**Enclosed delta robot cell for food portions**

**Who needs it and why**
- Meat and fish plants cut portions in two lanes and line them up by hand on one wide belt. The work is cold, repetitive and hard to staff.
- We want an enclosed delta robot cell that picks each portion, turns it and lays it on the wide belt.

**Work**
- Portions up to 1 kg, 180 × 90 mm, laid at any angle
- 40 portions a minute
- Working area at least 700 mm across, with 80 mm of lift
- Belts run at up to 0.5 m/s

**Must fit**
- Incoming: two lanes, 350 mm between centres, with 210 mm belts
- Outgoing: one belt, 600 mm wide
- All belt tops 925 ± 5 mm above the floor
- Trim that falls between the belts goes into 600 × 400 mm meat crates
- Supply: 400 V three-phase, at most 5 kW; air at 6 bar

**Size and mass**
- At most 4,100 mm along the line with its belts, 1,600 mm deep with doors shut, and 2,400 mm high
- At most 1,100 kg, so that a plant forklift can place it

**Environment**
- Washed daily with foam and water at 65 °C; IP66
- No dirt traps over the food, and cleaning access from both sides

**Safety**
- Guards to ISO 13857
- Controlled stop, category 1 of IEC 60204-1

**Volume and cost**
- 40 cells a year
- At most €70,000 to build. Tools made only for this cell must pay for themselves within a year.
- Processes and suppliers are open.

## Design

**What the brief asks of the robot**

1. **The hop sets the drives.** Forty portions a minute leaves 1.5 s for each. I allow 0.5 s for a 700 mm hop: 4 × 0.7 / 0.5² = 11 m/s², with a peak of 2.8 m/s. Portion, gripper, plate, half the rods and half the rotation shaft come to about 5.3 kg.

2. **The wash sets the surfaces.** Motors, cables and beams must be shut off from the food. Plastics need room to grow by 45 K.

**Four motors that stay still**

3. **Delta arms with fixed shoulders.** A SCARA hung over the same 700 mm circle carries its elbow motor and cables through the spray. A gantry puts rails and carriages over the food. A delta's arms and rods carry no motors and no cables.
   - Arms are 300 mm, rods 600 mm, shoulders 175 mm from the centre.
   - At the far edge of an 800 mm circle and the lowest height, an arm points 88° down, against a range of 90°.

4. **Rotation through a telescope.** A motor on the moving plate would add 2.5 kg with its reducer, and two flexing cables. A telescopic shaft between two universal joints adds about 0.85 kg to the plate.
   - It works from 455 to 731 mm long, inside its 445 to 769 mm. It leans about 38°, and the housings' lower edges are cut back for it.

5. **Shoulder torque, first estimate.**
   - Weight on one level arm: 5.3 × 9.81 × 0.3 = 16 Nm
   - Hop: 5.3 × 11.2 × 0.3 = 18 Nm
   - Motor's rotor: ½ × 1.4 × 0.028² × 31² × 37 rad/s² = 20 Nm
   - Arm's tube and tip with half of its rods, 1.6 kg at 0.22 m: 1.6 × 9.81 × 0.22 + 1.6 × 0.25² × 37 = 7 Nm
   - Together 61 Nm. A 1.2 kW servo with a 31:1 planetary reducer gives 80 Nm rated and 170 Nm peak. The hop asks 2.8 / 0.3 = 9.3 rad/s, or 535°/s, of 770°/s.
   - The arm is a 50 × 3 mm stainless tube. At its hub the rated torque leaves 69 Nm, on 4,900 mm³: 14 MPa.

6. **Rotation torque.** Portion and gripper have about 0.0084 kg m². Half a turn in 0.5 s asks 50 rad/s², so 0.4 Nm of the 5 Nm rated. At 5 Nm the trunnions press on the acetal joint blocks with 4 MPa.

**Joints that can be hosed down**

7. **Open balls.** Twelve polished 22 mm balls run in acetal liners. Two springs across each pair of rods hold them on: 13 mm of stretch at 9.4 N/mm gives 122 N. With its springs unhooked, a rod lifts off its balls.

8. **A light plate.** The moving plate is titanium, as a steel one of this shape would weigh 1.8 times as much. One stainless double-row bearing carries the spindle between two lip seals.

**Holding a wet portion**

9. **Fingers.** Suction cups leak on cut surfaces and draw juice into the lines. Two jaws with five fingers each, 204 mm long, open 108 mm at the tips. Two 16 mm cylinders pull them shut with about 200 N at 6 bar. Silicone bellows press the portion onto the shut fingers.

**A body that carries and drains**

10. **The skin is the frame.** A separate frame clad with panels adds mass and crevices. I weld 3 mm stainless sheet to legs, sills and two roof beams.
    - The robot weighs about 145 kg. Half of it on one 60 × 100 × 4 mm beam, 1,322 mm long, bends it by about 0.1 mm.
    - A sheet ceiling shuts off beams and cables.

11. **Cooling without a fan.** Each shoulder motor lies in a sealed stainless cover. Two aluminium bridges spread its heat to the sides. By estimate the rated torque loses 150 W at 2.2 W/K: 68 K over the room, still to be tested.

**Belts that grow in the wash**

12. **Wide belt.** A smooth belt needs tension and tracking across 600 mm. I take a modular acetal belt, driven by teeth on a drum motor. The HDPE strips under its upper run are held in the middle. Their outer screws see 990 × 45 × 0.00018 = 8 mm of growth, and the slots allow 10 mm.

13. **Lanes.** Smooth belts run over crowned nose rollers. Trim falls between them and the wide belt, through a hopper, into crates on a trolley. Between the two lanes a lift-out tray hangs on their guides.

**Keeping hands out**

14. **Slots of 20 mm.** ISO 13857 asks 120 mm behind them. The floor grilles lie 340 mm under the jaws. Coded switches watch both doors, the hatch and the lane guard. The guard's switch doesn't lock: in the 0.2 s of a stop a hand at 1.6 m/s moves 320 mm, and the wall's opening is about 100 mm from the jaws. A locking switch must replace it.

15. **Openings up to 120 mm.** ISO 13857 asks 850 mm behind them.
    - A lane guard of 500 mm would have its mouth about 630 mm from the jaws. It is 772 mm long, which puts the mouth 880 mm off, and a plate there leaves 100 mm over the belts.
    - A gap of 30 mm between guard and left wall would need 850 mm too, and has about 100 mm. The guard ends 8 mm from the wall, which asks 20 mm.
    - The wide belt's outlet is about 960 mm from the jaws. The right wall leaves at most 117 mm round the conveyor, and a grille closes the floor at each end.

**How 40 cells a year are made**

The cost aim rules out moulds and castings, and picks stainless 304 over 316. One door frame serves front and rear.

- Panels, grilles, covers, jaws: laser cut, and bent where needed. Slots and notches cost little.
- Legs, sills, beams, rails: sawn from section, tube or bar
- Housings: laser cut and welded, then each reducer seat is bored from outside in one set-up
- Hubs, studs, forks, spindle: turned, then milled or drilled
- Moving plate: laser cut, faced; bearing and stud seats milled in one set-up
- Gripper body, hose clips: nylon powder printing, then smoothed and sealed. A mould of, say, €15,000 would put €375 on each gripper in the first year.
- Liners, bushes: turned acetal. Wear strips: routed HDPE

**Bought**

Servo motors, reducers, drum motor, motor rollers for the lanes, belts, cylinders, valves, bearing, seals, switches, terminal, scanner, drives, locks, hinges and feet.

**Cables and hoses**

- The robot's motor cables run from the cabinet over the ceiling to keyed plugs. None crosses a moving joint.
- Two 6 mm air hoses follow one arm and one rod, and end in a loop round the gripper.
- The four drives share a DC link, so a braking axis feeds the others.

**Assembly and service**

1. Weld the body with its ceiling, and fit leg extensions, glands, switches and terminal.
2. Bolt on the base plate. Lift in the rotation drive, plug it in and close the ceiling lids.
3. Build each shoulder drive with its arm on the bench, and bolt it up from below. It comes down alone in the same way.
4. Pin on the telescope, then the plate with its gripper. Spread the rods over the balls and hook the springs.
5. Fit the cross tubes. Slide in the wide conveyor from the right, bolt on the lanes, lay in the trim tray and set the guard on.
6. Fit the electrics, doors, floor grilles and trolley. Set the encoder zeros with pins.

**Check against the brief**

- Portion 1 kg, 180 × 90 mm: jaws 204 mm long, 108 mm open; grip to be tested
- Any angle: met, ±180°
- 40 portions a minute: not shown yet; the estimate uses 61 of 80 Nm. In sequence, two hops, four strokes of 58 mm (0.14 s each) and two grips (0.06 s each) take 1.7 s, not 1.5 s, and the model's own motion takes 3 s. A path that blends strokes into hops has to be worked out, with its torque
- Working area and lift: met, 800 mm across and 100 mm of lift
- Belt speed: met, 0.6 m/s
- Lanes and belt: met, 350, 210 and 600 mm; tops at 925 and 923 mm
- Trim: met where the lanes end, with the hopper 18 mm over the upper crate. Between the two lanes it falls into a lift-out tray instead of a crate, which the buyer has yet to agree to. Without the tray trim would land on the grilles, and there is too little height for a chute to the hopper. The tray reaches from the guard's mouth to 10 mm over the hopper, and leaves 2 mm beside its rims, or up to 6 mm on one side if pushed over; it has to be emptied into the crate by hand at each change, with the guard off, and is one more piece to wash
- Supply: to be tested; the motors and the 24 V supply add up to 4.9 kW before losses. The shoulder motors' 3 × 150 W would bring that to 5.35 kW with everything at full load, so the controller must cap what the four servo drives draw together at 3.8 kW, which isn't in the model yet. With 0.18 kW for the drum motor and 0.72 kW for the 24 V supply that makes 4.7 kW, and leaves 0.3 kW for the other losses. Air at 6 bar: met
- Size: met, 3,807 mm long, 1,446 mm deep over door grip and supply cable, 2,150 mm high
- Mass: estimated at 870 kg, to be weighed; 15 % more still passes
- IP66 and the 65 °C wash: to be tested
- Dirt traps: ceiling and sealed joints serve this; to be tested in washing trials
- Access: met, a 1,030 × 1,000 mm opening front and rear
- ISO 13857: met at the floor slots, the lane guard and the wide belt's outlet while the plate keeps to its space, missed at the hopper. With the trolley out, the hopper's mouth is about 490 mm from the jaws, where 850 mm are asked: a safety switch must stop the robot once the upper crate is drawn out, which pauses the work at each change. How it surely senses a plain crate, on a trolley that stops only roughly in its place, and where it and its cable go, has to be worked out. The model that follows doesn't have this switch yet, and no cell may be released until the hopper's mouth is safe.
- Category 1 stop: provided in the circuit, to be tested
- 40 a year, cost and tool payback: not costed; cut sheet, sawn section, printed nylon and the shared door frame serve them

Trade-offs, the first and last still open:
- The shoulders have no hard stops; the controller keeps the plate in its space. The guard's mouth has only 30 mm to spare, so hard stops or a safety-rated limit must be added.
- The ball joints don't break away in a slow crash; the drives yield first.
- The wide belt's free span hangs 50 mm, and about 120 mm in a hot wash. Over the edge of the cross tube below, that is 120 × (1 − (366/545)²) = 66 mm: the belt sinks to 745 mm and rubs on the tube, whose top is at 750 mm. The tube must move or the span be shortened before release.

design.py (build123d, millimetres) builds the pieces and their assembly, and ends with product, the parts list, where each made piece names the folder of its shop programs. Its other words: bodies: what moves as one, the first standing still; joins: how the copies of a body hold; joints: a tree, each at 0 in the pose drawn; stops: copies that meet at the end of a range; loops: pins that close a linkage; couples: gears, screws, belts and cables; springs: their two ends; cables: drawn only; order: each copy with the way it comes from, and how far; show: about six seconds of the product at work; yearly: how many are made in a year; spec: the ratings, loads, sizes and flows of such a product; drives: what moves each axis; tools: tool points with their payload. Part 1 of 6:

FILE: design.py
"""Washdown cell with a four-axis delta robot that lays food portions from two lanes on a wide belt."""

from functools import cache
from math import acos, atan, atan2, cos, degrees, hypot, pi, radians, sin, sqrt, tan

from build123d import *


# Body
CELL_X, CELL_Y, SKIN = 1050, 650, 3  # half length, half depth, sheet
IN_X, IN_Y = CELL_X - SKIN, CELL_Y - SKIN
EAVE, RIDGE, SKIRT, LEG_END, LEG_FACE = 2050, 2105, 580, 135, 165
ROOF_FALL = (RIDGE - EAVE) / CELL_Y
ROOF_TOP = RIDGE - 1
PARTITION_X, FLOOR_EAVE, FLOOR_RIDGE = 275, 1110, 1205
FLOOR_FALL = (FLOOR_RIDGE - FLOOR_EAVE) / IN_Y
ARCH_Y = 470
OUTLET_Y, OUTLET_Z = 440, (710, 1040)  # it leaves at most 117 round the wide conveyor
INLET_Y, INLET_Z = 385, (860, 1045)  # it lies inside the lane guard
HOOD_X, HOOD_TOP, HOOD_FLAT, HOOD_Y, HOOD_FALL, HOOD_WEB_Y = -400, 2150, 60, 300, 0.15, 220
HOOD_UNDER = HOOD_TOP - SKIN
GUSSET_PITCH, GUSSET_W = 190, 70
BEAM_Y, BEAM_W, BEAM_H, ROOF_TIE_H = 190, 60, 100, 40
PAD_D, PAD_H = 36, 20
CEILING_Y, CEILING_Z, CEILING_T, MOTOR_HOLE = 440, 1960, 2, 110  # it shuts beams, cables and the rotation motor off from the food
CEILING_OPENING, REAR_COVER_AT, REAR_OPENING, COVER_LAP = (160, 110), (570, 1560), (500, 560), 25
COVER_PITCH = {CEILING_OPENING: 70, REAR_OPENING: 120}  # the most from bolt to bolt, on solid silicone and on foam
CEILING_LIDS_AT = [(-40, 325, 0), (-330, -350, 0), (-430, -45, 90)]  # rear bay, front bay and left end of the middle bay: x and y from the robot's axis, and turn
MOTOR_LID_AT = (210, -53)  # a fourth lid, in the base plate, beside the rotation motor's plugs
FOAM_T, SPACER = 6, (10, 6.4, 4)  # the rear cover closes on spacers, and squeezes its foam by a third
FRAME_W, FRAME_H, FRAME_WALL, SILL_Z = 60, 80, 4, 590  # sills and cross tubes
SILL_Y, CROSS_TOP = IN_Y - FRAME_W / 2, SILL_Z + 2 * FRAME_H
CROSS_X = (-800, -360, 630)
CROSS_HALF, SLEEVE_D, BOSS_D, BOSS_L, WELD_PLAY = IN_Y - 8, 16, 18, 25, 0.1
THICK_T, STIFFENER_SIZE, STIFFENER_HOLE = 8, (140, 570), 70  # tapped plates
EYE_BOLTS = [(y, z) for y in (-570, 570) for z in (1910, 1960)] + [(-33, z) for z in (1202, 1233)]
GRILLES, GRILLE_L, GRILLE_GAP, GRILLE_T, GRILLE_LIP, GRILLE_BOLT = 4, 444, 4, 2, 40, 190  # bolted under the sills, they close the chamber from below
GRILLE_SLOT, END_GRILLE_SLOT, GRILLE_SLOT_W, GRILLE_WEB = 190, 110, 20, 15  # ISO 13857 asks 120 behind a slot of 20, and the jaws stay 340 above
CHUTE_PATH, CHUTE_X, CHUTE_L, CHUTE_T = [(320, 785), (320, 760), (50, 490), (50, 445)], -590, 240, 2  # a hopper leads the trim through the grille into the crate
BAFFLE_Y, BAFFLE_Z = 110, 660  # the eaves of a roof in the hopper, which bars the way up from its mouth

# Legs
LEG_W, LEG_WALL, LEG_Z, LEG_X = 120, 4, (88, 720), 958
LEG_Y = IN_Y - LEG_W / 2
SLIDER_W, SLIDER_WALL, SLIDER_Z = 110, 5, (60, 520)
LEG_SHIFT = (LEG_W - SLIDER_W) / 2 - LEG_WALL  # the bolts draw the extension into the inner corner
COLLAR_W, COLLAR_Z, COLLAR_BOLT = 20, (155, 440), 30
FOOT_D, FOOT_PLATE = 190, 15

# Doors
DOOR_X, DOOR_MID, DOOR_H, DOOR_DEEP, DOOR_T, DOOR_CUT = (-905, 251), 1366, 1096, 40, 2, 34
WINDOW_X, WINDOW_W, WINDOW_H, WINDOW_R = -311, 1030, 1000, 70
PANE_T, PANE_LAP, BEAD_T = 6, 20, 3
TAB_W, TAB_H, GRIP_ROOM = 54, 94, 28
HINGE_OFF, HINGE_D, HINGE_H, HINGE_PIN_L = 20, 16, 35, 16
DOOR_HINGE_Z, CABINET_HINGE_Z = (885, 1794), (1208, 1832)
CABINET_X, CABINET_Z, CABINET_W, CABINET_H, CABINET_DEEP, CABINET_LAP = 622, 1523, 660, 774, 25, 22
RIB_W, RIB_WALL, RIB_IN, GASKET_H = 15, 1.5, 14, 9.4  # the frame inside the cabinet door and its gasket
RIB_SPAN = (CABINET_W - 2 * RIB_IN, CABINET_H - 2 * RIB_IN)
DOOR_HINGE_X, CABINET_HINGE_X, HINGE_Y = DOOR_X[0] - HINGE_OFF, CABINET_X + CABINET_W / 2 + HINGE_OFF, CELL_Y + HINGE_OFF
LOCK_IN = 52
SIDE_LOCK_Z = 243
LOCKS = [(0, CABINET_H / 2 - LOCK_IN, 0), (LOCK_IN - CABINET_W / 2, SIDE_LOCK_Z, 90), (LOCK_IN - CABINET_W / 2, -SIDE_LOCK_Z, 90), (0, LOCK_IN - CABINET_H / 2, 180)]  # a quarter turn on, each cam lies behind the lip
LOCK_L, CAM_T = CABINET_DEEP + SKIN + 0.3, 4
HATCH_Z, HATCH_H, HATCH_LAP, HATCH_PIN_X, HATCH_PIN_D, KNOB_Z = 947, 280, 20, 222, 10, 47
HATCH_AXIS = (-CELL_Y - SKIN - HATCH_PIN_D / 2, HATCH_Z - HATCH_H / 2 - 9)  # y, z
PANEL_HOLE, GLAND_HOLE = 22.5, 16.5  # IEC 60947-5-1 buttons; M16 glands
STOP_AT, FRONT_LAMP_AT, END_LAMP_AT, SWITCH_AT = (1008, 1080), (250, 1952), (0, 1952), (0, 1420)
SWITCH_PLATE, SWITCH_PLATE_BOLTS, WALL_BOLTS = [(327, 1205), (176, 1468)], [(-190, 1225), (190, 1225)], [(-495, 820), (-495, 880)]
SWITCH_BLOCK = 48
TUBE_LAMP_Z, TUBE_LAMP_L, TUBE_LAMP_FEET = 1690, 620, 270
GUARD_SWITCH_Y, GUARD_SWITCH_HOLES = 622, 25
SCANNER_X, SCANNER_H, SCANNER_HOLES, SCANNER_CABLE = -980, 76, 115, 60  # under the ceiling it sees both lanes past the third drive
EAR_T, CABLE_HOLE = 5, 12
HATCH_SWITCH_Z, HATCH_GLAND = 1020, (370, -560)
TERMINAL_X, TERMINAL_Y, TERMINAL_Z, TERMINAL_SIZE = 1406, -470, 1445, (460, 446, 110)
ARM_MOUNT_Z, VESA, MOUNT_T, SCREEN_ARM_D, SCREEN_ARM_WALL = 1520, 75, 6, 38, 3

# Delta linkage
ROBOT_X, SHOULDER_R, SHOULDER_Z = -430, 175, 1730
ARM_WAYS = (240, 0, 120)
ARM_L, ROD_L, PAIR, PLATE_R = 300, 600, 110, 60
ARM_UP, ARM_DOWN = 40, 90
PLATE_AT, TOOL_TURN = Vector(-200, 120, 1190), 36

# Shoulder drives; lengths count along the shoulder axis from the middle of the arm
BOX_W, BOX_H, BOX_R, BOX_LEAN = 140, 175, 13, 10
BOX_CUT, BOX_SEAM = 48, -20  # the inner lower edge is cut back, so that the telescope may lean 44 degrees
WALL_AT, WALL_T, BOX_END, COVER_END = 55, 15, 190, 525
BOX_T, COVER_T, LID_T, GASKET_T, LID_BAR = 5, 2, 3, 2, (18, 6)
LID_BOLTS = [(x, y) for y in (-75.5, 75.5) for x in (-54, 54)]
BASE_T, BASE_R, BASE_BACK, BOX_FLANGE_T = 12, 400, 242, 14
FACING, SEAT_D, SEAT_LEAD = 1, 123, 0.6  # what is milled off a seating face; the reducer's spot face, and the lead-ins of its bore
BASE_Z = CEILING_Z - BASE_T
BOX_TOP = BASE_Z - BOX_FLANGE_T - SHOULDER_Z
BOX_BOLTS, BOX_EAR = [(r, t) for r in (78, 276) for t in (40, 206)], 12  # reached from below: a drive comes down alone, with its arm
BOX_DOWELS, DOWEL_DEEP = [(208, 84), (208, 172)], 9
BOX_SLOT_AT, BOX_SLOT = (220, 125), (64, 36)  # the way for a motor's cables and plugs
BASE_BOLTS = [(x, y * BEAM_Y) for x in (-315, 315) for y in (-1, 1)] + [(30, BEAM_Y), (-200, -BEAM_Y)]
REDUCER_PILOT, REDUCER_PCD, REDUCER_FLANGE, REDUCER_BOLTS, SHOULDER_RATIO = 100, 113, 122, 6, 31
ZERO_AT, ZERO_R, ZERO_BLOCK, ZERO_PIN, ZERO_DEEP = 45, 52, 20, 6, 8  # a pin through the block finds the hub when the arm is level
OUTPUT_AT, OUTPUT_PCD, OUTPUT_PILOT, OUTPUT_SCREWS = 62, 63, 40, 5  # ISO 9409-1-63
MOTOR_CLAMP, TURN_CLAMP = (16, 175, 5), (12, 98, 4)  # each clamping hub's screw: off the axis, along it, size
MOTOR_SQUARE, MOTOR_D, MOTOR_PILOT, MOTOR_PCD, MOTOR_SHAFT = 105, 100, 95, 115, 19
BRIDGE_Z, BRIDGE_W, BRIDGE_T, SADDLE_W, SADDLE_H = (210, 515), 130, 6, 66, 26  # with two heat bridges a drive sheds about 2.2 W/K: 68 K over the room at the rated torque
BOND_T, FILLER_T = 0.05, 2  # heat-conducting adhesive on the motor, and soft gap filler on the cover
HUB_D, HUB_END = 80, -40
HUB_BORE, HUB_RECESS, HUB_FLOOR, HUB_GRIP, HUB_SINK, CAP_SPIGOT = 46, 74, 10, 50, 10.5, 10
CAP_RING, CAP_RING_Z, CAP_GROOVE_W = (71, 2), 5, 2.6  # an O-ring, squeezed by 25 %
ARM_D, ARM_WALL, ARM_OVER, ARM_END_SPIGOT, BAR_D, BAR_PLAY = 50, 3, 16, 2, 18, 0.1  # the rated torque bends the root by 14 MPa

# Ball joints and rods
BALL_D, STUD_L, NECK_D, STUD_COLLAR = 22, 23, 10, 16
STUD_THREAD, STUD_HOLE, STUD_RELIEF, STUD_COLLAR_L, STUD_FLATS, STUD_FLATS_L, NECK_R = 12, 15, (6.2, 2.5), 5, 13, 8.5, 3  # M8
BAR_L = PAIR - 2 * STUD_L
LINER_D, LINER_Z, LINER_PRESS, BALL_PLAY = 25, (-1, 8.5), 0.03, 0.06  # pressing in takes half of the play
SOCKET_D, SOCKET_T, SOCKET_OFF, SOCKET_L, SPIGOT_L = 31, 12, 5, 74, 6
SOCKET_BORE, SOCKET_BORE_Z, SOCKET_HOLE, SOCKET_FLAT_END = 12, 24, 15, 17
ROD_D, ROD_WALL = 16, 0.8
EYE_Z, EYE_L, EYE_W, EYE_T, EYE_HOLE, EYE_HOLE_AT = 65, 9, 8, 2, 4, 5
SPRING_D, SPRING_WIRE, SPRING_COILS, SPRING_FREE = 14, 2.5, 24, 81
SPRING_L = PAIR + 2 * SOCKET_OFF - ROD_D - 2 * EYE_HOLE_AT

# Moving plate and rotation
PLATE_T, PLATE_HUB, SPOKE_W, CAP_T, CAP_PCD = 19, 50, 18, 5.5, 45  # the plate is faced on both sides, as its thickness sets the spindle's end play
BEARING_BORE, BEARING_D, BEARING_W, WRIST_SEAL = 15, 35, 15.9, (20, 28, 4)  # stainless double-row angular contact bearing 3202-2RS with food-grade grease, and a lip seal in each cap
BEARING_SEAT = BEARING_D - 0.02  # N7
TOOL_ZERO, TOOL_ZERO_PIN, TOOL_ZERO_DEEP = 18, 3, 3  # a pin through the tool flange finds the lower cap when the jaws lie along the belts
TOOL_D, TOOL_Z, TOOL_T, TOOL_PCD, TOOL_PILOT, TOOL_RECESS = 42, -26, 10, 31.5, 20, 4  # ISO 9409-1-31.5
SHAFT_D, FORK_D, FORK_L, FORK_SLOT, FORK_BASE, FORK_NECK, EAR_W, CROSS_PIN_AT = 14, 40, 40, 22, 5, WRIST_SEAL[0], 16, 30
BLOCK_W, BLOCK_PLAY, TRUNNION_D, TRUNNION_L, TRUNNION_PLAY, CROSS_PIN_D, EAR_R = 26, 0.3, 8, 16, 0.03, 4, 6  # the rated torque bears on the block with 4 MPa
LOWER_JOINT_Z, UPPER_JOINT_Z = BEARING_W / 2 + FORK_L, 1800
GUIDE_D, GUIDE_L, GUIDE_PCD, HOLDER_T, HOLDER_HOLE, CENTRE_L = 10, 340, 48, 10, 18, 370  # 445 to 769 from cross to cross; level arms need 455
BUSH_WALL, BUSH_L, BUSH_FLANGE, BUSH_PLAY, BUSH_PRESS = 2, 14, 2, 0.2, 0.04  # on the diameter; once pressed in, a bush keeps 0.15 of play
BUSH_GROOVES = {GUIDE_D: (13.4, 1.1), SHAFT_D: (17, 1.3)}  # DIN 471, 14 and 18: diameter, width
CUP_D, CUP_BORE, CUP_Z, CUP_FLOOR, CUP_PCD = 85, 66, UPPER_JOINT_Z + 46, 14, 75.5
CUP_FLANGE_D, CUP_FLANGE_T, CUP_FLANGE_PCD, TURN_OPENING = 124, 8, 106, 92  # unplugged through the base plate's lid, the whole drive comes out downward
TURN_PILOT, TURN_PCD, TURN_MOTOR_PCD, TURN_RATIO, TURN_L = 40, 52, 70, 10, 110
VALVES, VALVE_Z, VALVE_H, VALVE_DEEP, VALVE_EAR = {"Dump valve": (-600, 70), "Air valve": (-450, 110)}, 2010, 50, 70, 12  # x and width; on the ceiling's rear wall
HOSE_D, HOSE_PITCH, HOSE_Y = 6, 32, 295  # the hoses leave the ceiling by two glands in the rear bay's lid

# Gripper; heights count from the middle of the moving plate
GRIP_X, GRIP_TOP_T, SHELF_Z, SHELF_T = 62, 8, -90, 8
CYLINDER_X, CYLINDER_D, CYLINDER_L, CYLINDER_HOLES, STROKE = 45, 32, 50, 11, 20
PIVOT_Y, PIVOT_Z, PIN_D, PIN_L, PIN_LEAD, PIN_PLAY, LUG_L = 35, -122, 6, 146, 0.15, 0.04, 10  # the pins slide in by hand, and their clips hold them
GROOVE_X, GROOVE_D, GROOVE_W, E_CLIP_T = 51.5, 5, 0.8, 0.7  # DIN 6799 5
JAW_SWING = 2 * degrees(atan(STROKE / 2 / PIVOT_Y))
JAW_L, JAW_T, FINGERS, FINGER_GAP, LEVER_T = 204, 1.5, 5, 16, 4
JAW_PATH = [(10, -2), (10, -42), (-2, -68), (-30, -84)]
LEVER_PLAY = 0.7
LEVER_X = (GRIP_X + LEVER_PLAY, -GRIP_X - 2 * (LEVER_PLAY + LEVER_T))
CLIP_AT, ARM_CLIP_AT, CLIP_T, CLIP_GAP, CLIP_SCREW, CLIP_HOSES = 280, 150, 7.5, 1, 8, (17, 25)  # screws and hoses count from the tube's surface
ARM_CLIP_SCREW, ARM_CLIP_HOSES = 51, (60, 68)  # the arm's clip holds both bows of hose clear of the hub and the elbow
HOSE_EYE_AT, HOSE_EYE_T, HOSE_SLOT, HOSE_EAR_Y, HOSE_EAR_Z, HOSE_EAR_L = 45, 4, 10, 37.5, (-41, -32), 12  # they hold the ends of the hoses' loop
TOOL_SLEEVE_D, SLEEVE_PRESS, PAD_X, PAD_Z, BELLOWS_D, BELLOWS_L = 8, 0.08, 30, -148, 24, 34

# Wide conveyor
BELT_W, BELT_T, BED_Z, DRUM_D, DRUM_X, BELT_LINKS, BELT_SEAM = 600, 8, 915, 96, (-505, 1770), 195, (1.5, 1)  # links of 25
DRUM_TEETH, DRUM_TOOTH, BELT_POCKET = 13, (4.5, 4), (6, 4.5)  # width and height
SAG, SAG_R, SHOE_R, SHOE_L = 50, 3000, 60, 30  # 1090 of the return run hangs free: it pulls the belt off the drum with 100 N, and sinks by 70 more in hot water
DRUM_Z = BED_Z - DRUM_D / 2
HANGER_X, HANGER_Y, HANGER_T = (-360, 70, CROSS_X[2], 1110, 1345, 1620), 339, 4
TIE_D, TIE_Z = 20, (875, 770)
RAIL_D, RAIL_Z, RAIL_X, TUBE_WALL = 38, 845, (-480, 1745), 2
IDLER_END_T, IDLER_SEAT, IDLER_BUSH_IN, IDLER_PLAY, AXLE_LEAD = 6, 25, 12, 0.3, 1.5
IDLER_CORE, IDLER_CORE_WALL, IDLER_SEAL_DEEP = 30, 3, 4.5  # a tube welded through both ends shuts the drum, and a lip seal in each bush shuts the tube
STRIP_W, STRIP_H, STRIP_X = 35, 30, (-433, 1693)
EDGE_Y, EDGE_H, EDGE_LEDGE = 321, 35, 20  # an edge strip carries the belt on its ledge, and guides it
STRIP_FLOOR, STRIP_HOLE, STRIP_SINK, STRIP_GROWTH = 20, 8.4, 14, 10  # held in the middle, a strip grows by 9 each way in hot water
DRUM_FLATS, DRUM_END, IDLER_COLLAR = 14, HANGER_Y + HANGER_T - 0.5, HANGER_Y - BELT_W / 2 - 0.5
STRIP_SCREWS = (HANGER_X[0], HANGER_X[2], HANGER_X[5])
STRIP_Y = ((-150, 0, 150), (-285, 285))  # carrying run, return run
NOSE_GUIDE_L, NOSE_GUIDE_X, NOSE_GUIDE_HOLES = 66, -478, 18
STAY_L, STAY_W, STAY_T, BELT_STAY_SLOPE, LANE_STAY_SLOPE, LUG_H, STAY_POST_D = 700, 30, 5, 24, 30, 20, 30

# Lanes
LANE_Y, LANE_BELT, LANE_BELT_T, LANE_ROLLER_D, LANE_ROLLER_L, LANE_X, LANE_Z = 175, 210, 2, 50, 222, (-1890, -652), 898
LANE_IN, LANE_T, LANE_AXLE_D, ROLLER_PLAY, NOSE_END_PLAY = 113, 3, 12, 0.2, 1.5
LANE_OUT, CROWN, CROWN_L = LANE_IN + LANE_T, 0.5, 40
LANE_GUIDE_X, LANE_GUIDE_H, LANE_GUIDE_WEB, LANE_GUIDE_LIP, LANE_GUIDE_Z, LANE_GUIDE_PITCH = (-1840, -895), 25, 10, 4, 909, 360
TAKE_UP_W, TAKE_UP_BLOCK, TAKE_UP_LUG, TAKE_UP_AT, TAKE_UP_SCREW = 16, 14, 8, 42, 50
LANE_RAIL_D, LANE_RAIL_Y, LANE_RAIL_Z, LANE_RAIL_END, RAIL_FOOT_T = 25, 410, 825, -1910, 6
LANE_TIE_X, LANE_TIE_Z = (-1546, -1120), LANE_RAIL_Z + (LANE_RAIL_D + TIE_D) / 2
LANE_RAIL_START = CROSS_X[0] - FRAME_W / 2 - RAIL_FOOT_T
BRACE_X, BRACE_DROP, LANE_STAY_X = (-1885, -1200), 265, -CELL_X - LUG_H - STAY_L * cos(radians(LANE_STAY_SLOPE))
BRACE_Y, LANE_STAY_Z = LANE_RAIL_Y + LANE_RAIL_D / 2, LANE_RAIL_Z + STAY_L * sin(radians(LANE_STAY_SLOPE))
GUARD_X, GUARD_L, GUARD_T = -1444, 772, 2  # its mouth lies 880 from the jaws, and its other end 8 from the left wall
MOUTH_Z = (910, 1025)  # the lower edges of the mouth's plate: over the lanes' cables, and over the portions
TRIM_X, TRIM_W, TRIM_RIM, TRIM_H, TRIM_T = (-1825, -700), 84, 57, 55, 1.5  # the tray between the lanes; it ends over the hopper
GUARD_PATH = [(395, 840), (395, 1025), (130, 1092), (-130, 1092), (-395, 1025), (-395, 840)]
HANDLE_L, HANDLE_H, HANDLE_D, HANDLE_Y = 126, 52, 8, -105
GUARD_IN, TIE_COLLAR = GUARD_PATH[0][0] - GUARD_T, (34, 8)  # collars on the ties keep the guard in its place
LANE_GRILLE_Y, LANE_GRILLE_GAP = 375, 3  # half width, and room to the left wall; it closes the guard from below, and lets its key pass
SENSOR_AT, SENSOR_W, SENSOR_H, SENSOR_HOLES, SENSOR_GAP = (-380, 770), 26, 44, 14, 3

# Trolley
TROLLEY_AT, CRATE_SIZE, CASTOR_H, CASTOR_AT, WHEEL_D, TRAY_T = (-610, 95), (400, 600, 145), 135, (153, 230), 100, 2

# Cabinet; places count from the middle of the mounting plate
MOUNT_Y, MOUNT_Z, MOUNT_W, MOUNT_H, MOUNT_PLATE_T = -250, 1545, 580, 660, 5
MOUNT_SCREWS = [(x, y) for y in (-312, 312) for x in (-270, 270)]
SERVO_X, UNIT_Y, UNIT_H, UNIT_EAR = (-215, -145, -75, -5), 175, 200, 10
UNITS = {"Belt inverter": (70, UNIT_Y, 60, UNIT_H, 150), "Braking resistor": (255, UNIT_Y, 50, UNIT_H, 80), "Mains filter": (225, -190, 60, 160, 100)}  # x, y, width, height, depth
DIN_Y, DIN_L = -30, 540
MODULES = {  # x, width, depth
    "Network switch": (-235, 45, 100), "Safety controller": (-177, 68, 115), "Power supply": (-100, 80, 125), "Contactor": (-34, 45, 95), "Breaker": (66, 54, 75),
    "Fuse module": (122, 54, 100), "Safety relay": (162, 22.5, 115), "Lane terminals": (187, 24, 60), "Cabinet heater": (235, 50, 80),
}
COMPUTER_AT, BOARD_AT, BOARD_SIZE, BOARD_HOLES, BOARD_PLUG_H, STANDOFF_L = (-170, -205), (110, -205), (110, 80, 1.6), (100, 70), 7, 12
BOARD_PORTS = {"supply": (-38, -30), "inputs": (20, -30), "valve": (-33, 30), "front lamp": (-11, 30), "end lamp": (11, 30), "tube lamp": (33, 30)}
GROMMETS = {"drive 1": (-255, 2020), "drive 2": (115, 2000), "drive 3": (115, 2055), "drive 4": (0, 2052), "scanner": (-100, 1995), "valves": (300, VALVE_Z)}  # from the cabinet to the room over the ceiling
GROMMET_HOLE = 40
PARTITION_GLANDS = {"front lamp": (-560, 1990), "tube lamp": (420, TUBE_LAMP_Z)}
FLOOR_GLANDS = {"stop": (STOP_AT[0], -520), "drum": (985, 400), "lane 1": (310, -540), "lane 2": (310, 540), "hatch": HATCH_GLAND, "guard": (310, -490)}
RIGHT_GLAND_Z = 1675
REAR_GLANDS, RIGHT_GLANDS = {"supply": (960, 1300), "air": (-990, 790)}, {"terminal": (-16, RIGHT_GLAND_Z), "reset": (16, RIGHT_GLAND_Z)}
EARTH_STUDS_AT = [(900, 1300), (900, 1240)]  # for the supply's earth core, and for the second earth conductor

PITCH = {3: 0.5, 4: 0.7, 5: 0.8, 6: 1, 8: 1.25, 10: 1.5, 12: 1.75, 16: 1.5, 17: 1, 22: 1.5, 23: 1, 24: 3}
PLASTIC_PRESS = 0.04  # on the radius, acetal in steel
CLEAR = {3: 3.4, 4: 4.5, 5: 5.5, 6: 6.6, 8: 9, 10: 11, 12: 13.5}
UP, DOWN = (Align.CENTER, Align.CENTER, Align.MIN), (Align.CENTER, Align.CENTER, Align.MAX)
X, Y, Z = Vector(1, 0, 0), Vector(0, 1, 0), Vector(0, 0, 1)


# Sketch and feature helpers


def at(origin, z=Z, x=None):
    """The place whose Z axis points along z."""
    z = Vector(z).normalized()
    return Plane(origin, x or (X if abs(z.X) < 0.9 else Y), z).location


def rounded_wire(points):
    """A closed wire through corners (x, y) or (x, y, radius)."""
    spots, ends = [Vector(*p[:2]) for p in points], []
    for k, corner in enumerate(spots):
        radius = points[k][2] if len(points[k]) > 2 else 0
        back, on = (spots[k - 1] - corner).normalized(), (spots[(k + 1) % len(spots)] - corner).normalized()
        half = radians(back.get_angle(on)) / 2
        crown = corner + (back + on).normalized() * (radius / sin(half) - radius) if radius else None
        ends.append((corner + back * (radius / tan(half)), crown, corner + on * (radius / tan(half))))
    edges = []
    for (start, crown, end), (after, _, _) in zip(ends, ends[1:] + ends[:1]):
        edges += [Edge.make_three_point_arc(start, crown, end)] if crown is not None else []
        edges += [Edge.make_line(end, after)] if (after - end).length > 1e-6 else []
    return Wire(edges)


def outline(*points):
    """A sketch through corners (x, y) or (x, y, radius), facing +Z."""
    area = sum(a[0] * b[1] - a[1] * b[0] for a, b in zip(points, points[1:] + points[:1]))
    return Face(rounded_wire(points if area > 0 else points[::-1]))


def half_section(*points):
    """The section (radius, z) of a round piece, to revolve about Z."""
    return Plane.XZ * outline(*points)


def folded(path, t, r):
    """The section of a bent sheet: one face follows the path, the metal lies to its left, r is the inside radius."""
    spots = [Vector(*p) for p in path]
    lefts = [Z.cross((b - a).normalized()) for a, b in zip(spots, spots[1:])]
    near, far = [], []
    for k, spot in enumerate(spots):
        before, after = lefts[max(k - 1, 0)], lefts[min(k, len(lefts) - 1)]
        other, turn = spot + (before + after) * (t / (1 + before.dot(after))), before.cross(after).Z
        radii = (0, 0) if abs(turn) < 1e-9 else (r + t, r) if turn > 0 else (r, r + t)
        near.append((spot.X, spot.Y, radii[0]))
        far.append((other.X, other.Y, radii[1]))
    return outline(*near, *far[::-1])


def pan(corners, t, deep):
    """A sheet lying on z = 0 with a flange bent up along each side of the anticlockwise corners."""
    spots, bend = [Vector(*c) for c in corners], 2 * t
    lefts = [Z.cross((b - a).normalized()) for a, b in zip(spots, spots[1:] + spots[:1])]
    floor = [p + (lefts[k - 1] + lefts[k]) * (bend / (1 + lefts[k - 1].dot(lefts[k]))) for k, p in enumerate(spots)]
    with BuildPart() as piece:
        extrude(outline(*[(p.X, p.Y) for p in floor]), t)
        for a, b, left in zip(floor, floor[1:] + floor[:1], lefts):
            side = Plane(a, -left, -left.cross(Z))
            extrude(side * folded([(0, 0), (bend + 1e-9, 0), (bend, deep)], t, t), (b - a).length, dir=(b - a).normalized())
    return piece.part


def ring(count, diameter, start=0):
    """Places on a pitch circle."""
    return [Rot(0, 0, start + k * 360 / count) * Pos(diameter / 2, 0) for k in range(count)]


def drill(d, depth):
    """A hole down from each current place."""
    Cylinder(d / 2, depth, align=DOWN, mode=Mode.SUBTRACT)


def tap(d, depth):
    """A blind tapped hole down from each current place, drilled three pitches deeper."""
    drill(d, depth)
    drill(d - PITCH[d], depth + 3 * PITCH[d])


def flat(sketch, t, holes=()):
    """A flat piece with round holes (x, y, diameter)."""
    with BuildPart() as piece:
        extrude(sketch, t)
        for x, y, d in holes:
            with Locations((x, y, t)):
                drill(d, t)
    return piece.part


def rect(w, h, r=0, x=0, y=0):
    return outline((x - w / 2, y - h / 2, r), (x + w / 2, y - h / 2, r), (x + w / 2, y + h / 2, r), (x - w / 2, y + h / 2, r))


def box_tube(w, h, wall, length):
    """A length of box section along Z."""
    with BuildPart() as piece:
        with BuildSketch():
            RectangleRounded(w, h, 2 * wall)
            RectangleRounded(w - 2 * wall, h - 2 * wall, wall, mode=Mode.SUBTRACT)
        extrude(amount=length)
    return piece.part


def tube(d, bore, length, start=0):
    """A length of tube, or of bar if it has no bore, along Z."""
    with BuildPart() as piece:
        with BuildSketch(Plane.XY.offset(start)):
            Circle(d / 2)
            if bore:
                Circle(bore / 2, mode=Mode.SUBTRACT)
        extrude(amount=length)
    return piece.part


def turned(*points):
    """A round piece from its section (radius, z)."""
    with BuildPart() as piece:
        revolve(half_section(*points), Axis.Z)
    return piece.part


def tapped_bar(d, length, thread, depth):
    """A bar about z = 0, tapped at both ends."""
    with BuildPart() as piece:
        Cylinder(d / 2, length)
        with Locations(Pos(0, 0, length / 2), at((0, 0, -length / 2), -Z)):
            tap(thread, depth)
    return piece.part


def roof_z(y):
    return ROOF_TOP - abs(y) * ROOF_FALL


def hood_z(x):
    """The underside of the hood, x from its middle."""
    return HOOD_UNDER - max(abs(x) - HOOD_FLAT, 0) * HOOD_FALL


def hood_reach(y):
    """How far from its middle the hood meets the roof."""
    return HOOD_FLAT + (HOOD_UNDER - roof_z(y)) / HOOD_FALL


def floor_place(x, y):
    """A place on the underside of the cabinet floor, Z pointing down."""
    return at((x, y, FLOOR_RIDGE - abs(y) * FLOOR_FALL), (0, -FLOOR_FALL if y > 0 else FLOOR_FALL, -1))


def cover_bolts(opening, x=0, y=0):
    """Evenly spaced places round an opening."""
    w, h = (side + COVER_LAP for side in opening)
    across, along = (int(side // COVER_PITCH[opening]) + 1 for side in (w, h))
    return [(x + w * (i / across - 0.5), y + h * (k / along - 0.5)) for i in range(across + 1) for k in range(along + 1) if i in (0, across) or k in (0, along)]


def cover(opening, t, hole=CLEAR[6]):
    return flat(rect(*[side + 2 * COVER_LAP for side in opening], 12), t, [(x, y, hole) for x, y in cover_bolts(opening)])


def cover_ring(opening, t, hole):
    """A cover's gasket, or the tapped frame that is welded behind its opening."""
    with BuildPart() as piece:
        add(cover(opening, t, hole))
        extrude(rect(*opening, 20), t, mode=Mode.SUBTRACT)
    return piece.part


# Body


def side_panel():
    """Front and rear share their outline and the door opening."""
    leg = CELL_X - LEG_FACE
    with BuildPart() as piece:
        extrude(outline((-CELL_X, LEG_END), (-leg, LEG_END), (-leg, SKIRT, 40), (leg, SKIRT, 40), (leg, LEG_END), (CELL_X, LEG_END), (CELL_X, EAVE), (-CELL_X, EAVE)), SKIN)
        extrude(rect(WINDOW_W, WINDOW_H, WINDOW_R, WINDOW_X, DOOR_MID), SKIN, mode=Mode.SUBTRACT)
    return piece.part


def make_front_panel():
    with BuildPart() as piece:
        add(side_panel())
        extrude(rect(CABINET_W - 2 * CABINET_LAP, CABINET_H - 2 * CABINET_LAP, 10, CABINET_X, CABINET_Z), SKIN, mode=Mode.SUBTRACT)
        extrude(rect(CABINET_W - 2 * HATCH_LAP, HATCH_H - 2 * HATCH_LAP, 20, CABINET_X, HATCH_Z), SKIN, mode=Mode.SUBTRACT)
        with Locations((*STOP_AT, SKIN), (*FRONT_LAMP_AT, SKIN)):
            drill(PANEL_HOLE, SKIN)
    return piece.part


def make_rear_panel():
    with BuildPart() as piece:
        add(side_panel())
        extrude(rect(*REAR_OPENING, 20, *REAR_COVER_AT), SKIN, mode=Mode.SUBTRACT)
        with Locations(*[(x, z, SKIN) for x, z in REAR_GLANDS.values()]):
            drill(GLAND_HOLE, SKIN)
        with Locations(*[(x, z, SKIN) for x, z in EARTH_STUDS_AT + cover_bolts(REAR_OPENING, *REAR_COVER_AT)]):
            drill(CLEAR[6], SKIN)
    return piece.part


def make_rear_cover():
    """Behind it lie the supply's gland, the earth studs and the back of the cabinet."""
    return cover(REAR_OPENING, SKIN)


def make_rear_gasket():
    """Closed-cell silicone foam, drawn free; a spacer stands in each hole."""
    return cover_ring(REAR_OPENING, FOAM_T, SPACER[0])


def make_rear_frame():
    return cover_ring(REAR_OPENING, THICK_T, 6)


def gable(*arch):
    """An end wall's outline round the left half of its arch."""
    right = [(-y, *rest) for y, *rest in arch[::-1]]
    return outline((-IN_Y, LEG_END), *arch, *right, (IN_Y, LEG_END), (IN_Y, EAVE), (0, RIDGE), (-IN_Y, EAVE))


def make_left_wall():
    low, high = INLET_Z
    holes = [(y, z, CLEAR[8]) for y, z in EYE_BOLTS] + [(SENSOR_AT[0], SENSOR_AT[1] + k * SENSOR_HOLES, CLEAR[6]) for k in (-1, 0, 1)]
    with BuildPart() as piece:
        add(flat(gable((-ARCH_Y, LEG_END), (-ARCH_Y, SKIRT, 40)), SKIN, holes))
        extrude(outline((-INLET_Y, low, 10), (INLET_Y, low, 10), (INLET_Y, high - 35, 10), (150, high, 10), (-150, high, 10), (-INLET_Y, high - 35, 10)), SKIN, mode=Mode.SUBTRACT)
        with BuildSketch():
            with Locations(*[(s * LANE_RAIL_Y, LANE_RAIL_Z) for s in (-1, 1)]):
                SlotCenterToCenter(3, LANE_RAIL_D + 0.6)
        extrude(amount=SKIN, mode=Mode.SUBTRACT)
    return piece.part


def make_right_wall():
    holes = [(*END_LAMP_AT, PANEL_HOLE), (*SWITCH_AT, PANEL_HOLE)] + [(s * VESA / 2, ARM_MOUNT_Z + t * VESA / 2, CLEAR[6]) for s in (-1, 1) for t in (-1, 1)]
    holes += [(y, z, GLAND_HOLE) for y, z in RIGHT_GLANDS.values()] + [(y, z, CLEAR[8]) for y, z in SWITCH_PLATE_BOLTS + WALL_BOLTS]
    low, high = OUTLET_Z
    half = [(-OUTLET_Y, low, 10), (-OUTLET_Y, high - 60, 40), (50 - OUTLET_Y, high - 20, 40), (-120, high, 40)]
    with BuildPart() as piece:
        add(flat(gable((-ARCH_Y, LEG_END), (-ARCH_Y, SKIRT, 40)), SKIN, holes))
        extrude(outline(*half, *[(-y, *rest) for y, *rest in half[::-1]]), SKIN, mode=Mode.SUBTRACT)
    return piece.part


def make_partition():
    under = SKIN + 0.2
    holes = [(y, z, GLAND_HOLE) for y, z in PARTITION_GLANDS.values()] + [(y, z, GROMMET_HOLE) for y, z in GROMMETS.values()] + [(s * TUBE_LAMP_FEET, TUBE_LAMP_Z, CLEAR[6]) for s in (-1, 1)]
    holes += [(s * GUARD_SWITCH_Y, DOOR_MID + k * GUARD_SWITCH_HOLES, CLEAR[6]) for s in (-1, 1) for k in (-1, 0, 1)]
    return flat(outline((-IN_Y, FLOOR_EAVE), (0, FLOOR_RIDGE), (IN_Y, FLOOR_EAVE), (IN_Y, roof_z(IN_Y) - under), (0, ROOF_TOP - under), (-IN_Y, roof_z(IN_Y) - under)), SKIN, holes)


def make_cabinet_floor():
    edge = IN_Y - 0.5
    with BuildPart() as piece:
        extrude(Plane.YZ.offset(PARTITION_X + SKIN) * folded([(-edge, FLOOR_RIDGE - edge * FLOOR_FALL), (0, FLOOR_RIDGE), (edge, FLOOR_RIDGE - edge * FLOOR_FALL)], SKIN, 4), IN_X - PARTITION_X - SKIN)
        with Locations(*[floor_place(x, y) for x, y in FLOOR_GLANDS.values()]):
            drill(GLAND_HOLE, SKIN)
    return piece.part


def make_roof():
    with BuildPart() as piece:
        extrude(Plane.YZ * folded([(IN_Y, roof_z(IN_Y)), (0, ROOF_TOP), (-IN_Y, roof_z(IN_Y))], SKIN, 4), IN_X, both=True)
    return piece.part


def make_hood():
    far, near, slant = hood_reach(HOOD_Y), hood_reach(0), hypot(1, HOOD_FALL)
    with BuildPart() as piece:
        extrude(Plane.XZ * folded([(x, hood_z(x)) for x in (-far, -HOOD_FLAT, HOOD_FLAT, far)], SKIN, 4), HOOD_Y, both=True)
        for s in (-1, 1):  # each end is notched to sit astride the ridge
            slope = Plane((s * near, 0, hood_z(near)), (s, 0, -HOOD_FALL), (s * HOOD_FALL, 0, 1))
            run = (far - near) * slant * (HOOD_Y - 10) / HOOD_Y
            extrude(slope * outline((0, 0), (run, 10 - HOOD_Y), (run, -2 * HOOD_Y), (2 * run, 0), (run, 2 * HOOD_Y), (run, HOOD_Y - 10)), 2 * SKIN, both=True, mode=Mode.SUBTRACT)
    return piece.part


def make_hood_web():
    end, foot = hood_reach(HOOD_WEB_Y) - 40, roof_z(HOOD_WEB_Y)
    return flat(outline((-end, foot), (end, foot), *[(x, hood_z(x) - 0.1) for x in (end, HOOD_FLAT, -HOOD_FLAT, -end)]), SKIN)


def hood_gusset(x):
    root, tip, top = HOOD_WEB_Y + SKIN, HOOD_WEB_Y + SKIN + GUSSET_W, hood_z(x + SKIN / 2)
    return flat(outline((root, roof_z(root)), (tip, roof_z(tip)), (tip, top), (root, top)), SKIN)


def make_middle_gusset():
    return hood_gusset(0)


def make_side_gusset():
    return hood_gusset(GUSSET_PITCH)


def make_roof_beam():
    return box_tube(BEAM_W, BEAM_H, FRAME_WALL, IN_X + PARTITION_X)


def roof_under(y):
    return roof_z(y) - SKIN * hypot(1, ROOF_FALL)


def make_roof_tie():
    """It joins a beam to the roof right under a web of the hood, so that the hood carries the robot too."""
    return flat(rect(IN_X + PARTITION_X, ROOF_TIE_H), SKIN)


def make_roof_pad():
    return turned((6, 0), (PAD_D / 2 - 1, 0), (PAD_D / 2, 1), (PAD_D / 2, PAD_H), (6, PAD_H))


VALVE_BOLTS = [x + s * (w / 2 + VALVE_EAR) for x, w in VALVES.values() for s in (-1, 1)]
HOSE_X = [VALVES["Air valve"][0] + s * HOSE_PITCH / 2 for s in (-1, 1)]
VALVE_CABLES = [VALVES["Dump valve"][0], VALVES["Air valve"][0] + 40]
CEILING_LIDS = [at((ROBOT_X + x, y, CEILING_Z), -Z) * Rot(0, 0, turn) for x, y, turn in CEILING_LIDS_AT]


def base_slots(top, deep, more=0):
    """The three ways for the motors' cables, about the robot's axis."""
    with BuildPart() as piece:
        for way in ARM_WAYS:
            extrude(Pos(0, 0, top) * Rot(0, 0, way) * rect(BOX_SLOT[0] + more, BOX_SLOT[1] + more, 14, *BOX_SLOT_AT), -deep)
    return piece.part


def make_ceiling():
    """A trough, welded all round under the roof; the base plate is bolted through it, and each bay beside and between the beams has a hand hole."""
    top, floor = roof_under(CEILING_Y), CEILING_Z + CEILING_T
    holes = [(ROBOT_X + x, y, CLEAR[12]) for x, y in BASE_BOLTS] + [(ROBOT_X, 0, MOTOR_HOLE), (SCANNER_X, BEAM_Y - SCANNER_CABLE, CABLE_HOLE)]
    with BuildPart() as piece:
        extrude(Plane.YZ.offset(-IN_X) * folded([(-CEILING_Y, top), (-CEILING_Y, CEILING_Z), (CEILING_Y, CEILING_Z), (CEILING_Y, top)], CEILING_T, 4), IN_X + PARTITION_X)
        extrude(Pos(ROBOT_X, 0, floor) * rect(*CEILING_OPENING, 20, *MOTOR_LID_AT), -CEILING_T, mode=Mode.SUBTRACT)
        for lid in CEILING_LIDS:
            extrude(lid * rect(*CEILING_OPENING, 20), -CEILING_T, mode=Mode.SUBTRACT)
            with Locations(*[lid * Pos(x, y) for x, y in cover_bolts(CEILING_OPENING)]):
                drill(CLEAR[6], CEILING_T)
        add(Pos(ROBOT_X) * base_slots(floor, CEILING_T, 8), mode=Mode.SUBTRACT)
        for x, y, d in holes:
            with Locations((x, y, floor)):
                drill(d, CEILING_T)
        with Locations(*[at((x, CEILING_Y, VALVE_Z), Y) for x in HOSE_X + VALVE_CABLES]):
            drill(CABLE_HOLE, CEILING_T)
    return piece.part


def make_ceiling_lid():
    return cover(CEILING_OPENING, SKIN)


def make_hose_lid():
    """It carries the hoses' glands, so that they are threaded in the hand."""
    middle, y, _ = CEILING_LIDS_AT[0]
    with BuildPart() as piece:
        add(make_ceiling_lid())
        with Locations(*[(x - ROBOT_X - middle, y - HOSE_Y, SKIN) for x in HOSE_X]):
            drill(GLAND_HOLE, SKIN)
    return piece.part


def make_ceiling_gasket():
    return cover_ring(CEILING_OPENING, GASKET_T, CLEAR[6])


def make_ceiling_frame():
    return cover_ring(CEILING_OPENING, THICK_T, 6)


def make_grommet():
    r = GROMMET_HOLE / 2
    return turned((r - 4, -4), (r, -4), (r + 1, -1), (r + 1, 0), (r, 0), (r, SKIN), (r + 4, SKIN), (r + 4, SKIN + 3), (r - 4, SKIN + 3))


GRILLE_X = [(k - (GRILLES - 1) / 2) * (GRILLE_L + GRILLE_GAP) for k in range(GRILLES)]
GRILLE_HOLES = [(s * GRILLE_BOLT, t * SILL_Y) for s in (-1, 1) for t in (-1, 1)]


def slot_rows(outer, inner=0):
    """The y of a grille's slots, as far as they lie between two distances from its middle."""
    pitch = GRILLE_SLOT_W + GRILLE_WEB
    last = int((outer - GRILLE_SLOT_W) // pitch)
    return [k * pitch for k in range(-last, last + 1) if abs(k * pitch) >= inner]


def make_grille(plain=0):
    """It lies on z = 0; its two flanges stand up between the sills, and its ends reach under them."""
    half, between = GRILLE_L / 2, SILL_Y - FRAME_W / 2 - GRILLE_GAP
    with BuildPart() as piece:
        extrude(Plane.XZ * folded([(-half, GRILLE_LIP), (-half, 0), (half, 0), (half, GRILLE_LIP)], GRILLE_T, GRILLE_T), between, both=True)
        add(flat(rect(GRILLE_L - 16, 2 * SILL_Y + 30, 8), GRILLE_T, [(x, y, CLEAR[8]) for x, y in GRILLE_HOLES]))
        with BuildSketch():
            with Locations(*[(s * (GRILLE_SLOT + GRILLE_WEB) / 2, y) for s in (-1, 1) for y in slot_rows(between, plain)]):
                SlotOverall(GRILLE_SLOT, GRILLE_SLOT_W)
        extrude(amount=GRILLE_T, mode=Mode.SUBTRACT)
    return piece.part


CHEEK = [(y + CHUTE_T + 1, z) for y, z in CHUTE_PATH]


def make_chute_grille():
    """The hopper is welded through it."""
    y, z = CHEEK[2]
    waist = y + SILL_Z - z + 0.5
    with BuildPart() as piece:
        add(make_grille(waist + GRILLE_SLOT_W))
        extrude(rect(CHUTE_L + 2 * CHUTE_T, 2 * waist, 0, CHUTE_X - GRILLE_X[0]), GRILLE_T, mode=Mode.SUBTRACT)
    return piece.part


def make_end_grille():
    """One is welded in between each end wall and its legs; this is the left one."""
    inner, outer, y = LEG_W / 2 - LEG_X, -LEG_W / 2 - LEG_X, LEG_Y - LEG_W / 2
    with BuildPart() as piece:
        with BuildSketch():
            add(outline((-IN_X, -IN_Y), (outer, -IN_Y), (outer, -y), (inner, -y), (inner, y), (outer, y), (outer, IN_Y), (-IN_X, IN_Y)))
            with Locations(*[((inner - IN_X) / 2, row) for row in slot_rows(y)]):
                SlotOverall(END_GRILLE_SLOT, GRILLE_SLOT_W, mode=Mode.SUBTRACT)
        extrude(amount=SKIN)
    return piece.part


def chute_sheet(path):
    with BuildPart() as piece:
        extrude(Plane.YZ * folded(path, CHUTE_T, 4), CHUTE_L / 2, both=True)
    return piece.part


def make_chute():
    return chute_sheet(CHUTE_PATH)


def make_chute_baffle():
    return chute_sheet([(-BAFFLE_Y, BAFFLE_Z), (0, BAFFLE_Z + BAFFLE_Y), (BAFFLE_Y, BAFFLE_Z)])


def make_chute_cheek():
    return flat(outline(*CHEEK, *[(-y, z) for y, z in CHEEK[::-1]]), CHUTE_T)


SILL_HALF = LEG_X - LEG_W / 2
SILL_BOSSES = [at((0, FRAME_H / 2, x), Y) for x in CROSS_X] + [at((0, -FRAME_H / 2, x + s * GRILLE_BOLT), -Y) for x in GRILLE_X for s in (-1, 1)]


def make_sill():
    with BuildPart() as piece:
        with Locations((0, 0, -SILL_HALF)):
            add(box_tube(FRAME_W, FRAME_H, FRAME_WALL, 2 * SILL_HALF))
        with Locations(*SILL_BOSSES):
            drill(BOSS_D + WELD_PLAY, FRAME_WALL)
    return piece.part


def make_sill_boss_blank():
    """Its chamfer takes the weld, which is dressed flush."""
    r = BOSS_D / 2
    return turned((0, -BOSS_L), (r, -BOSS_L), (r, -2), (r - 2, 0), (0, 0))


def make_sill_boss():
    with BuildPart() as piece:
        add(make_sill_boss_blank())
        tap(8, 13)
    return piece.part


def make_cross_tube():
    with BuildPart() as piece:
        with Locations((0, 0, -CROSS_HALF)):
            add(box_tube(FRAME_W, FRAME_H, FRAME_WALL, 2 * CROSS_HALF))
        with Locations(*[at((0, FRAME_H / 2, s * SILL_Y), Y) for s in (-1, 1)]):
            drill(SLEEVE_D + WELD_PLAY, FRAME_H)
    return piece.part


def make_sleeve():
    """Welded in, it seals the cross tube and bears the screw."""
    return tube(SLEEVE_D, CLEAR[8], FRAME_H)


def make_tube_cap():
    return flat(rect(FRAME_W - 2, FRAME_H - 2, 7), SKIN)


def make_leg_cap():
    return flat(rect(LEG_W - 2, LEG_W - 2, 7), SKIN)


def leg_bolt_places(half, shift=0):
    """Where the collar bolts meet the two inner faces of a leg, which look along -X and -Y."""
    return [place for z in COLLAR_Z for place in (at((-half, COLLAR_BOLT + shift, z), -X), at((COLLAR_BOLT + shift, -half, z), -Y))]


def make_leg_tube():
    with BuildPart() as piece:
        with Locations((0, 0, LEG_Z[0])):
            add(box_tube(LEG_W, LEG_W, LEG_WALL, LEG_Z[1] - LEG_Z[0]))
        with Locations(*leg_bolt_places(LEG_W / 2)):
            drill(CLEAR[10], LEG_WALL)
    return piece.part

def make_leg_extension():
    with BuildPart() as piece:
        with Locations((0, 0, SLIDER_Z[0])):
            add(box_tube(SLIDER_W, SLIDER_W, SLIDER_WALL, SLIDER_Z[1] - SLIDER_Z[0]))
        with Locations(*leg_bolt_places(SLIDER_W / 2, LEG_SHIFT)):
            drill(CLEAR[10], SLIDER_WALL)
    return piece.part


def make_foot_plate():
    """Tapped through its welded nut, which makes the thread 1.5 diameters long."""
    return flat(rect(SLIDER_W, SLIDER_W, 2 * SLIDER_WALL), FOOT_PLATE, [(0, 0, 24)])


def make_leg_collar():
    inner, outer, end = -LEG_W / 2, -LEG_W / 2 - COLLAR_W, LEG_W / 2 - 4
    with BuildPart() as piece:
        extrude(outline((outer, outer, 6), (end, outer, 3), (end, inner), (inner, inner, 6), (inner, end), (outer, end, 3)), COLLAR_W)
        with Locations(at((outer, COLLAR_BOLT, COLLAR_W / 2), -X), at((COLLAR_BOLT, outer, COLLAR_W / 2), -Y)):
            drill(CLEAR[10], COLLAR_W)
    return piece.part


def make_levelling_foot():
    return turned((0, 0), (FOOT_D / 2, 0), (FOOT_D / 2, 9, 3), (30, 20), (19, 22), (19, 36), (12, 36), (12, 130), (0, 130))


# Doors


def make_door_frame():
    """Its face lies on z = 0, and it is the same upside down, so one piece serves front and rear."""
    (left, right), top, edge = DOOR_X, DOOR_H / 2, WINDOW_X + WINDOW_W / 2
    start, high, tab = WINDOW_X - WINDOW_W / 2, WINDOW_H / 2, edge - TAB_W
    with BuildPart() as piece:
        add(pan([(left, -top), (right - DOOR_CUT, -top), (right, DOOR_CUT - top), (right, top - DOOR_CUT), (right - DOOR_CUT, top), (left, top)], DOOR_T, DOOR_DEEP))
        window = outline((start, -high, WINDOW_R), (edge, -high, WINDOW_R), (edge, -TAB_H / 2, 3), (tab, -TAB_H / 2, 10), (tab, TAB_H / 2, 10), (edge, TAB_H / 2, 3), (edge, high, WINDOW_R), (start, high, WINDOW_R))
        extrude(window, DOOR_T, mode=Mode.SUBTRACT)
    return piece.part


def make_door_grip():
    """It stands on the door's tab, with room for the fingers behind its lip."""
    with BuildPart() as piece:
        extrude(Plane.XZ * folded([(-SKIN, 0), (-SKIN, -GRIP_ROOM), (-TAB_W, -GRIP_ROOM)], SKIN, 4), TAB_H / 2 - 2, both=True)
    return piece.part


def make_pane():
    return flat(rect(WINDOW_W + 2 * PANE_LAP, WINDOW_H + 2 * PANE_LAP, WINDOW_R + PANE_LAP), PANE_T)


def make_glazing_bead():
    """It takes up the pane's growth in hot water, 1.3 at each edge."""
    with BuildPart() as piece:
        with BuildSketch():
            RectangleRounded(WINDOW_W + 2 * PANE_LAP, WINDOW_H + 2 * PANE_LAP, WINDOW_R + PANE_LAP)
            RectangleRounded(WINDOW_W + 4, WINDOW_H + 4, WINDOW_R + 2, mode=Mode.SUBTRACT)
        extrude(amount=BEAD_T)
    return piece.part


def make_cabinet_door():
    w, h = CABINET_W / 2, CABINET_H / 2
    with BuildPart() as piece:
        add(pan([(-w, -h), (w, -h), (w, h), (-w, h)], DOOR_T, CABINET_DEEP))
        with Locations(*[(x, y, DOOR_T) for x, y, _ in LOCKS]):
            drill(PANEL_HOLE, DOOR_T)
    return piece.part


def door_rib(span):
    """A mitred length of box section along Z; its long side looks along +X."""
    w, half = RIB_W / 2, span / 2
    with BuildPart() as piece:
        with Locations((0, 0, -half - w)):
            add(box_tube(RIB_W, RIB_W, RIB_WALL, span + RIB_W))
        extrude(Plane.XZ * outline((-w, w - half), (w, -w - half), (w, w + half), (-w, half - w)), w, both=True, mode=Mode.INTERSECT)
    return piece.part


def make_short_rib():
    return door_rib(RIB_SPAN[0])


def make_long_rib():
    return door_rib(RIB_SPAN[1])


def make_cabinet_gasket():
    """Drawn free: the front panel presses it in by 15 %."""
    with BuildPart() as piece:
        with BuildSketch():
            RectangleRounded(*[span + 9 for span in RIB_SPAN], 12)
            RectangleRounded(*[span - 9 for span in RIB_SPAN], 3, mode=Mode.SUBTRACT)
        extrude(amount=GASKET_H)
    return piece.part


def make_hinge_pin():
    with BuildPart() as piece:
        revolve(half_section((0, -HINGE_H), (HINGE_D / 2, -HINGE_H, 3), (HINGE_D / 2, 0), (4, 0), (4, HINGE_PIN_L - 1), (3, HINGE_PIN_L), (0, HINGE_PIN_L)), Axis.Z)
        with Locations((HINGE_OFF / 2, 0, -HINGE_H / 2)):
            Box(HINGE_OFF, 5, HINGE_H - 8)
        with Locations((HINGE_OFF - 1.5, 0, -HINGE_H / 2)):
            Box(3, HINGE_D, HINGE_H)
    return piece.part


def make_hinge_socket():
    with BuildPart() as piece:
        revolve(half_section((0, 0), (HINGE_D / 2, 0), (HINGE_D / 2, HINGE_H, 3), (0, HINGE_H)), Axis.Z)
        with Locations((HINGE_OFF / 2, 0, HINGE_H / 2)):
            Box(HINGE_OFF, 5, HINGE_H - 8)
        Cylinder(4.05, HINGE_PIN_L + 2, align=UP, mode=Mode.SUBTRACT)
    return piece.part


def make_lock_housing():
    return turned((6.05, -20), (11, -20), (11, 0), (14, 0), (14, 3), (12, 6), (8.1, 6), (8.1, -4), (6.05, -4))


def make_lock_spindle():
    with BuildPart() as piece:
        revolve(half_section((0, -LOCK_L), (8, -LOCK_L), (8, -20.1), (6, -20.1), (6, -4), (8, -4), (8, -2), (0, -2)), Axis.Z)
        with Locations((0, 0, -2)):
            Box(8, 8, 7, align=UP)
        with Locations((0, 0, -LOCK_L)):
            Box(8, 8, CAM_T, align=DOWN)
        with Locations(at((0, 0, -LOCK_L - CAM_T), -Z)):
            drill(6, 11)
    return piece.part


def make_lock_cam():
    with BuildPart() as piece:
        extrude(rect(52, 20, 8, 16), CAM_T)
        extrude(rect(8.2, 8.2), CAM_T, mode=Mode.SUBTRACT)
        for s in (-1, 1):  # lead-ins at both sides and at the tip, which draw the door onto its gasket
            extrude(Plane.YZ.offset(14) * outline((s * 3, CAM_T), (s * 10, CAM_T - 2), (s * 10, CAM_T)), 30, mode=Mode.SUBTRACT)
        extrude(Plane.XZ * outline((34, CAM_T), (42, CAM_T - 2), (42, CAM_T)), 10, both=True, mode=Mode.SUBTRACT)
    return piece.part


def make_hatch():
    return flat(rect(CABINET_W, HATCH_H, 12), SKIN, [(0, KNOB_Z, CLEAR[6])])


def make_knob():
    return turned((0, -12), (3, -12), (3, 0), (9, 0), (9, 10), (19, 14, 3), (19, 28, 6), (0, 28))


HATCH_PIN_LEGS, HATCH_PIN_BEND, KNUCKLE_L, KNUCKLE_PLAY = (50, 52), 15, 16, 0.3
KNUCKLE_AT = (HATCH_PIN_BEND + 1, HATCH_PIN_BEND + 1.3 + KNUCKLE_L)  # one on the panel, one as the pin's collar


def make_hatch_pin():
    with BuildPart() as piece:
        with BuildLine() as path:
            FilletPolyline((HATCH_PIN_LEGS[0], 0), (0, 0), (0, HATCH_PIN_LEGS[1]), radius=HATCH_PIN_BEND)
        with BuildSketch(Plane.YZ.offset(HATCH_PIN_LEGS[0])):
            Circle(HATCH_PIN_D / 2)
        sweep(path=path.line)
    return piece.part


def make_hatch_knuckle():
    return tube(HATCH_PIN_D + 2 * SKIN, HATCH_PIN_D + KNUCKLE_PLAY, KNUCKLE_L)


def make_switch_plate():
    (foot, low), (head, high) = SWITCH_PLATE
    return flat(outline((-foot, low, 8), (foot, low, 8), (head, high, 8), (-head, high, 8)), SKIN, [(*SWITCH_AT, PANEL_HOLE)] + [(y, z, CLEAR[8]) for y, z in SWITCH_PLATE_BOLTS])


# Lamps, switches and terminal


def make_signal_lamp():
    return turned((0, -30), (11, -30), (11, 0), (28, 0), (28, 42, 26), (0, 42))


def make_stop_button():
    return turned((0, -45), (11, -45), (11, 0), (15, 0), (15, 20), (20, 22), (20, 40, 7), (0, 40))


def make_stop_collar():
    return tube(70, PANEL_HOLE, 3)


def make_main_switch():
    with BuildPart() as piece:
        revolve(half_section((0, -60), (11, -60), (11, 0), (20, 0), (20, 12, 3), (0, 12)), Axis.Z)
        with Locations((0, 0, 12)):
            Box(12, 44, 20, align=UP)
    return piece.part


def make_switch_block():
    """It clips onto the tail of the handle."""
    with BuildPart() as piece:
        extrude(Plane.XY.offset(-15) * rect(SWITCH_BLOCK, SWITCH_BLOCK, 3), -55)
        drill(22, 60)
    return piece.part


def make_tube_lamp():
    with BuildPart() as piece:
        with Locations(at((0, 0, 45), X)):
            Cylinder(20, TUBE_LAMP_L)
        with Locations((-TUBE_LAMP_FEET, 0), (TUBE_LAMP_FEET, 0)):
            Cylinder(9, 30, align=UP)
        with Locations(*[at((s * TUBE_LAMP_FEET, 0, 0), -Z) for s in (-1, 1)]):
            drill(6, 14)
    return piece.part


def sealed_box(w, h, deep, holes, thread=6):
    """A bought unit standing on z = 0, tapped from below."""
    with BuildPart() as piece:
        extrude(rect(w, h, 5), deep)
        with Locations(*[at((x, y, 0), -Z) for x, y in holes]):
            drill(thread, 14)
    return piece.part


GUARD_SWITCH_W, GUARD_SWITCH_H = 36, 76
KEY_GAP = CELL_Y - GUARD_SWITCH_Y - GUARD_SWITCH_W / 2  # from a panel's outside to the magnet's face


def make_door_switch():
    return sealed_box(GUARD_SWITCH_W, GUARD_SWITCH_H, 110, [(0, s * GUARD_SWITCH_HOLES) for s in (-1, 1)])


def make_door_key():
    return flat(rect(GUARD_SWITCH_W, GUARD_SWITCH_H, 5), KEY_GAP + DOOR_DEEP - DOOR_T - BEAD_T - PANE_T)


def make_hatch_key():
    return flat(rect(GUARD_SWITCH_W, GUARD_SWITCH_H, 5), KEY_GAP)
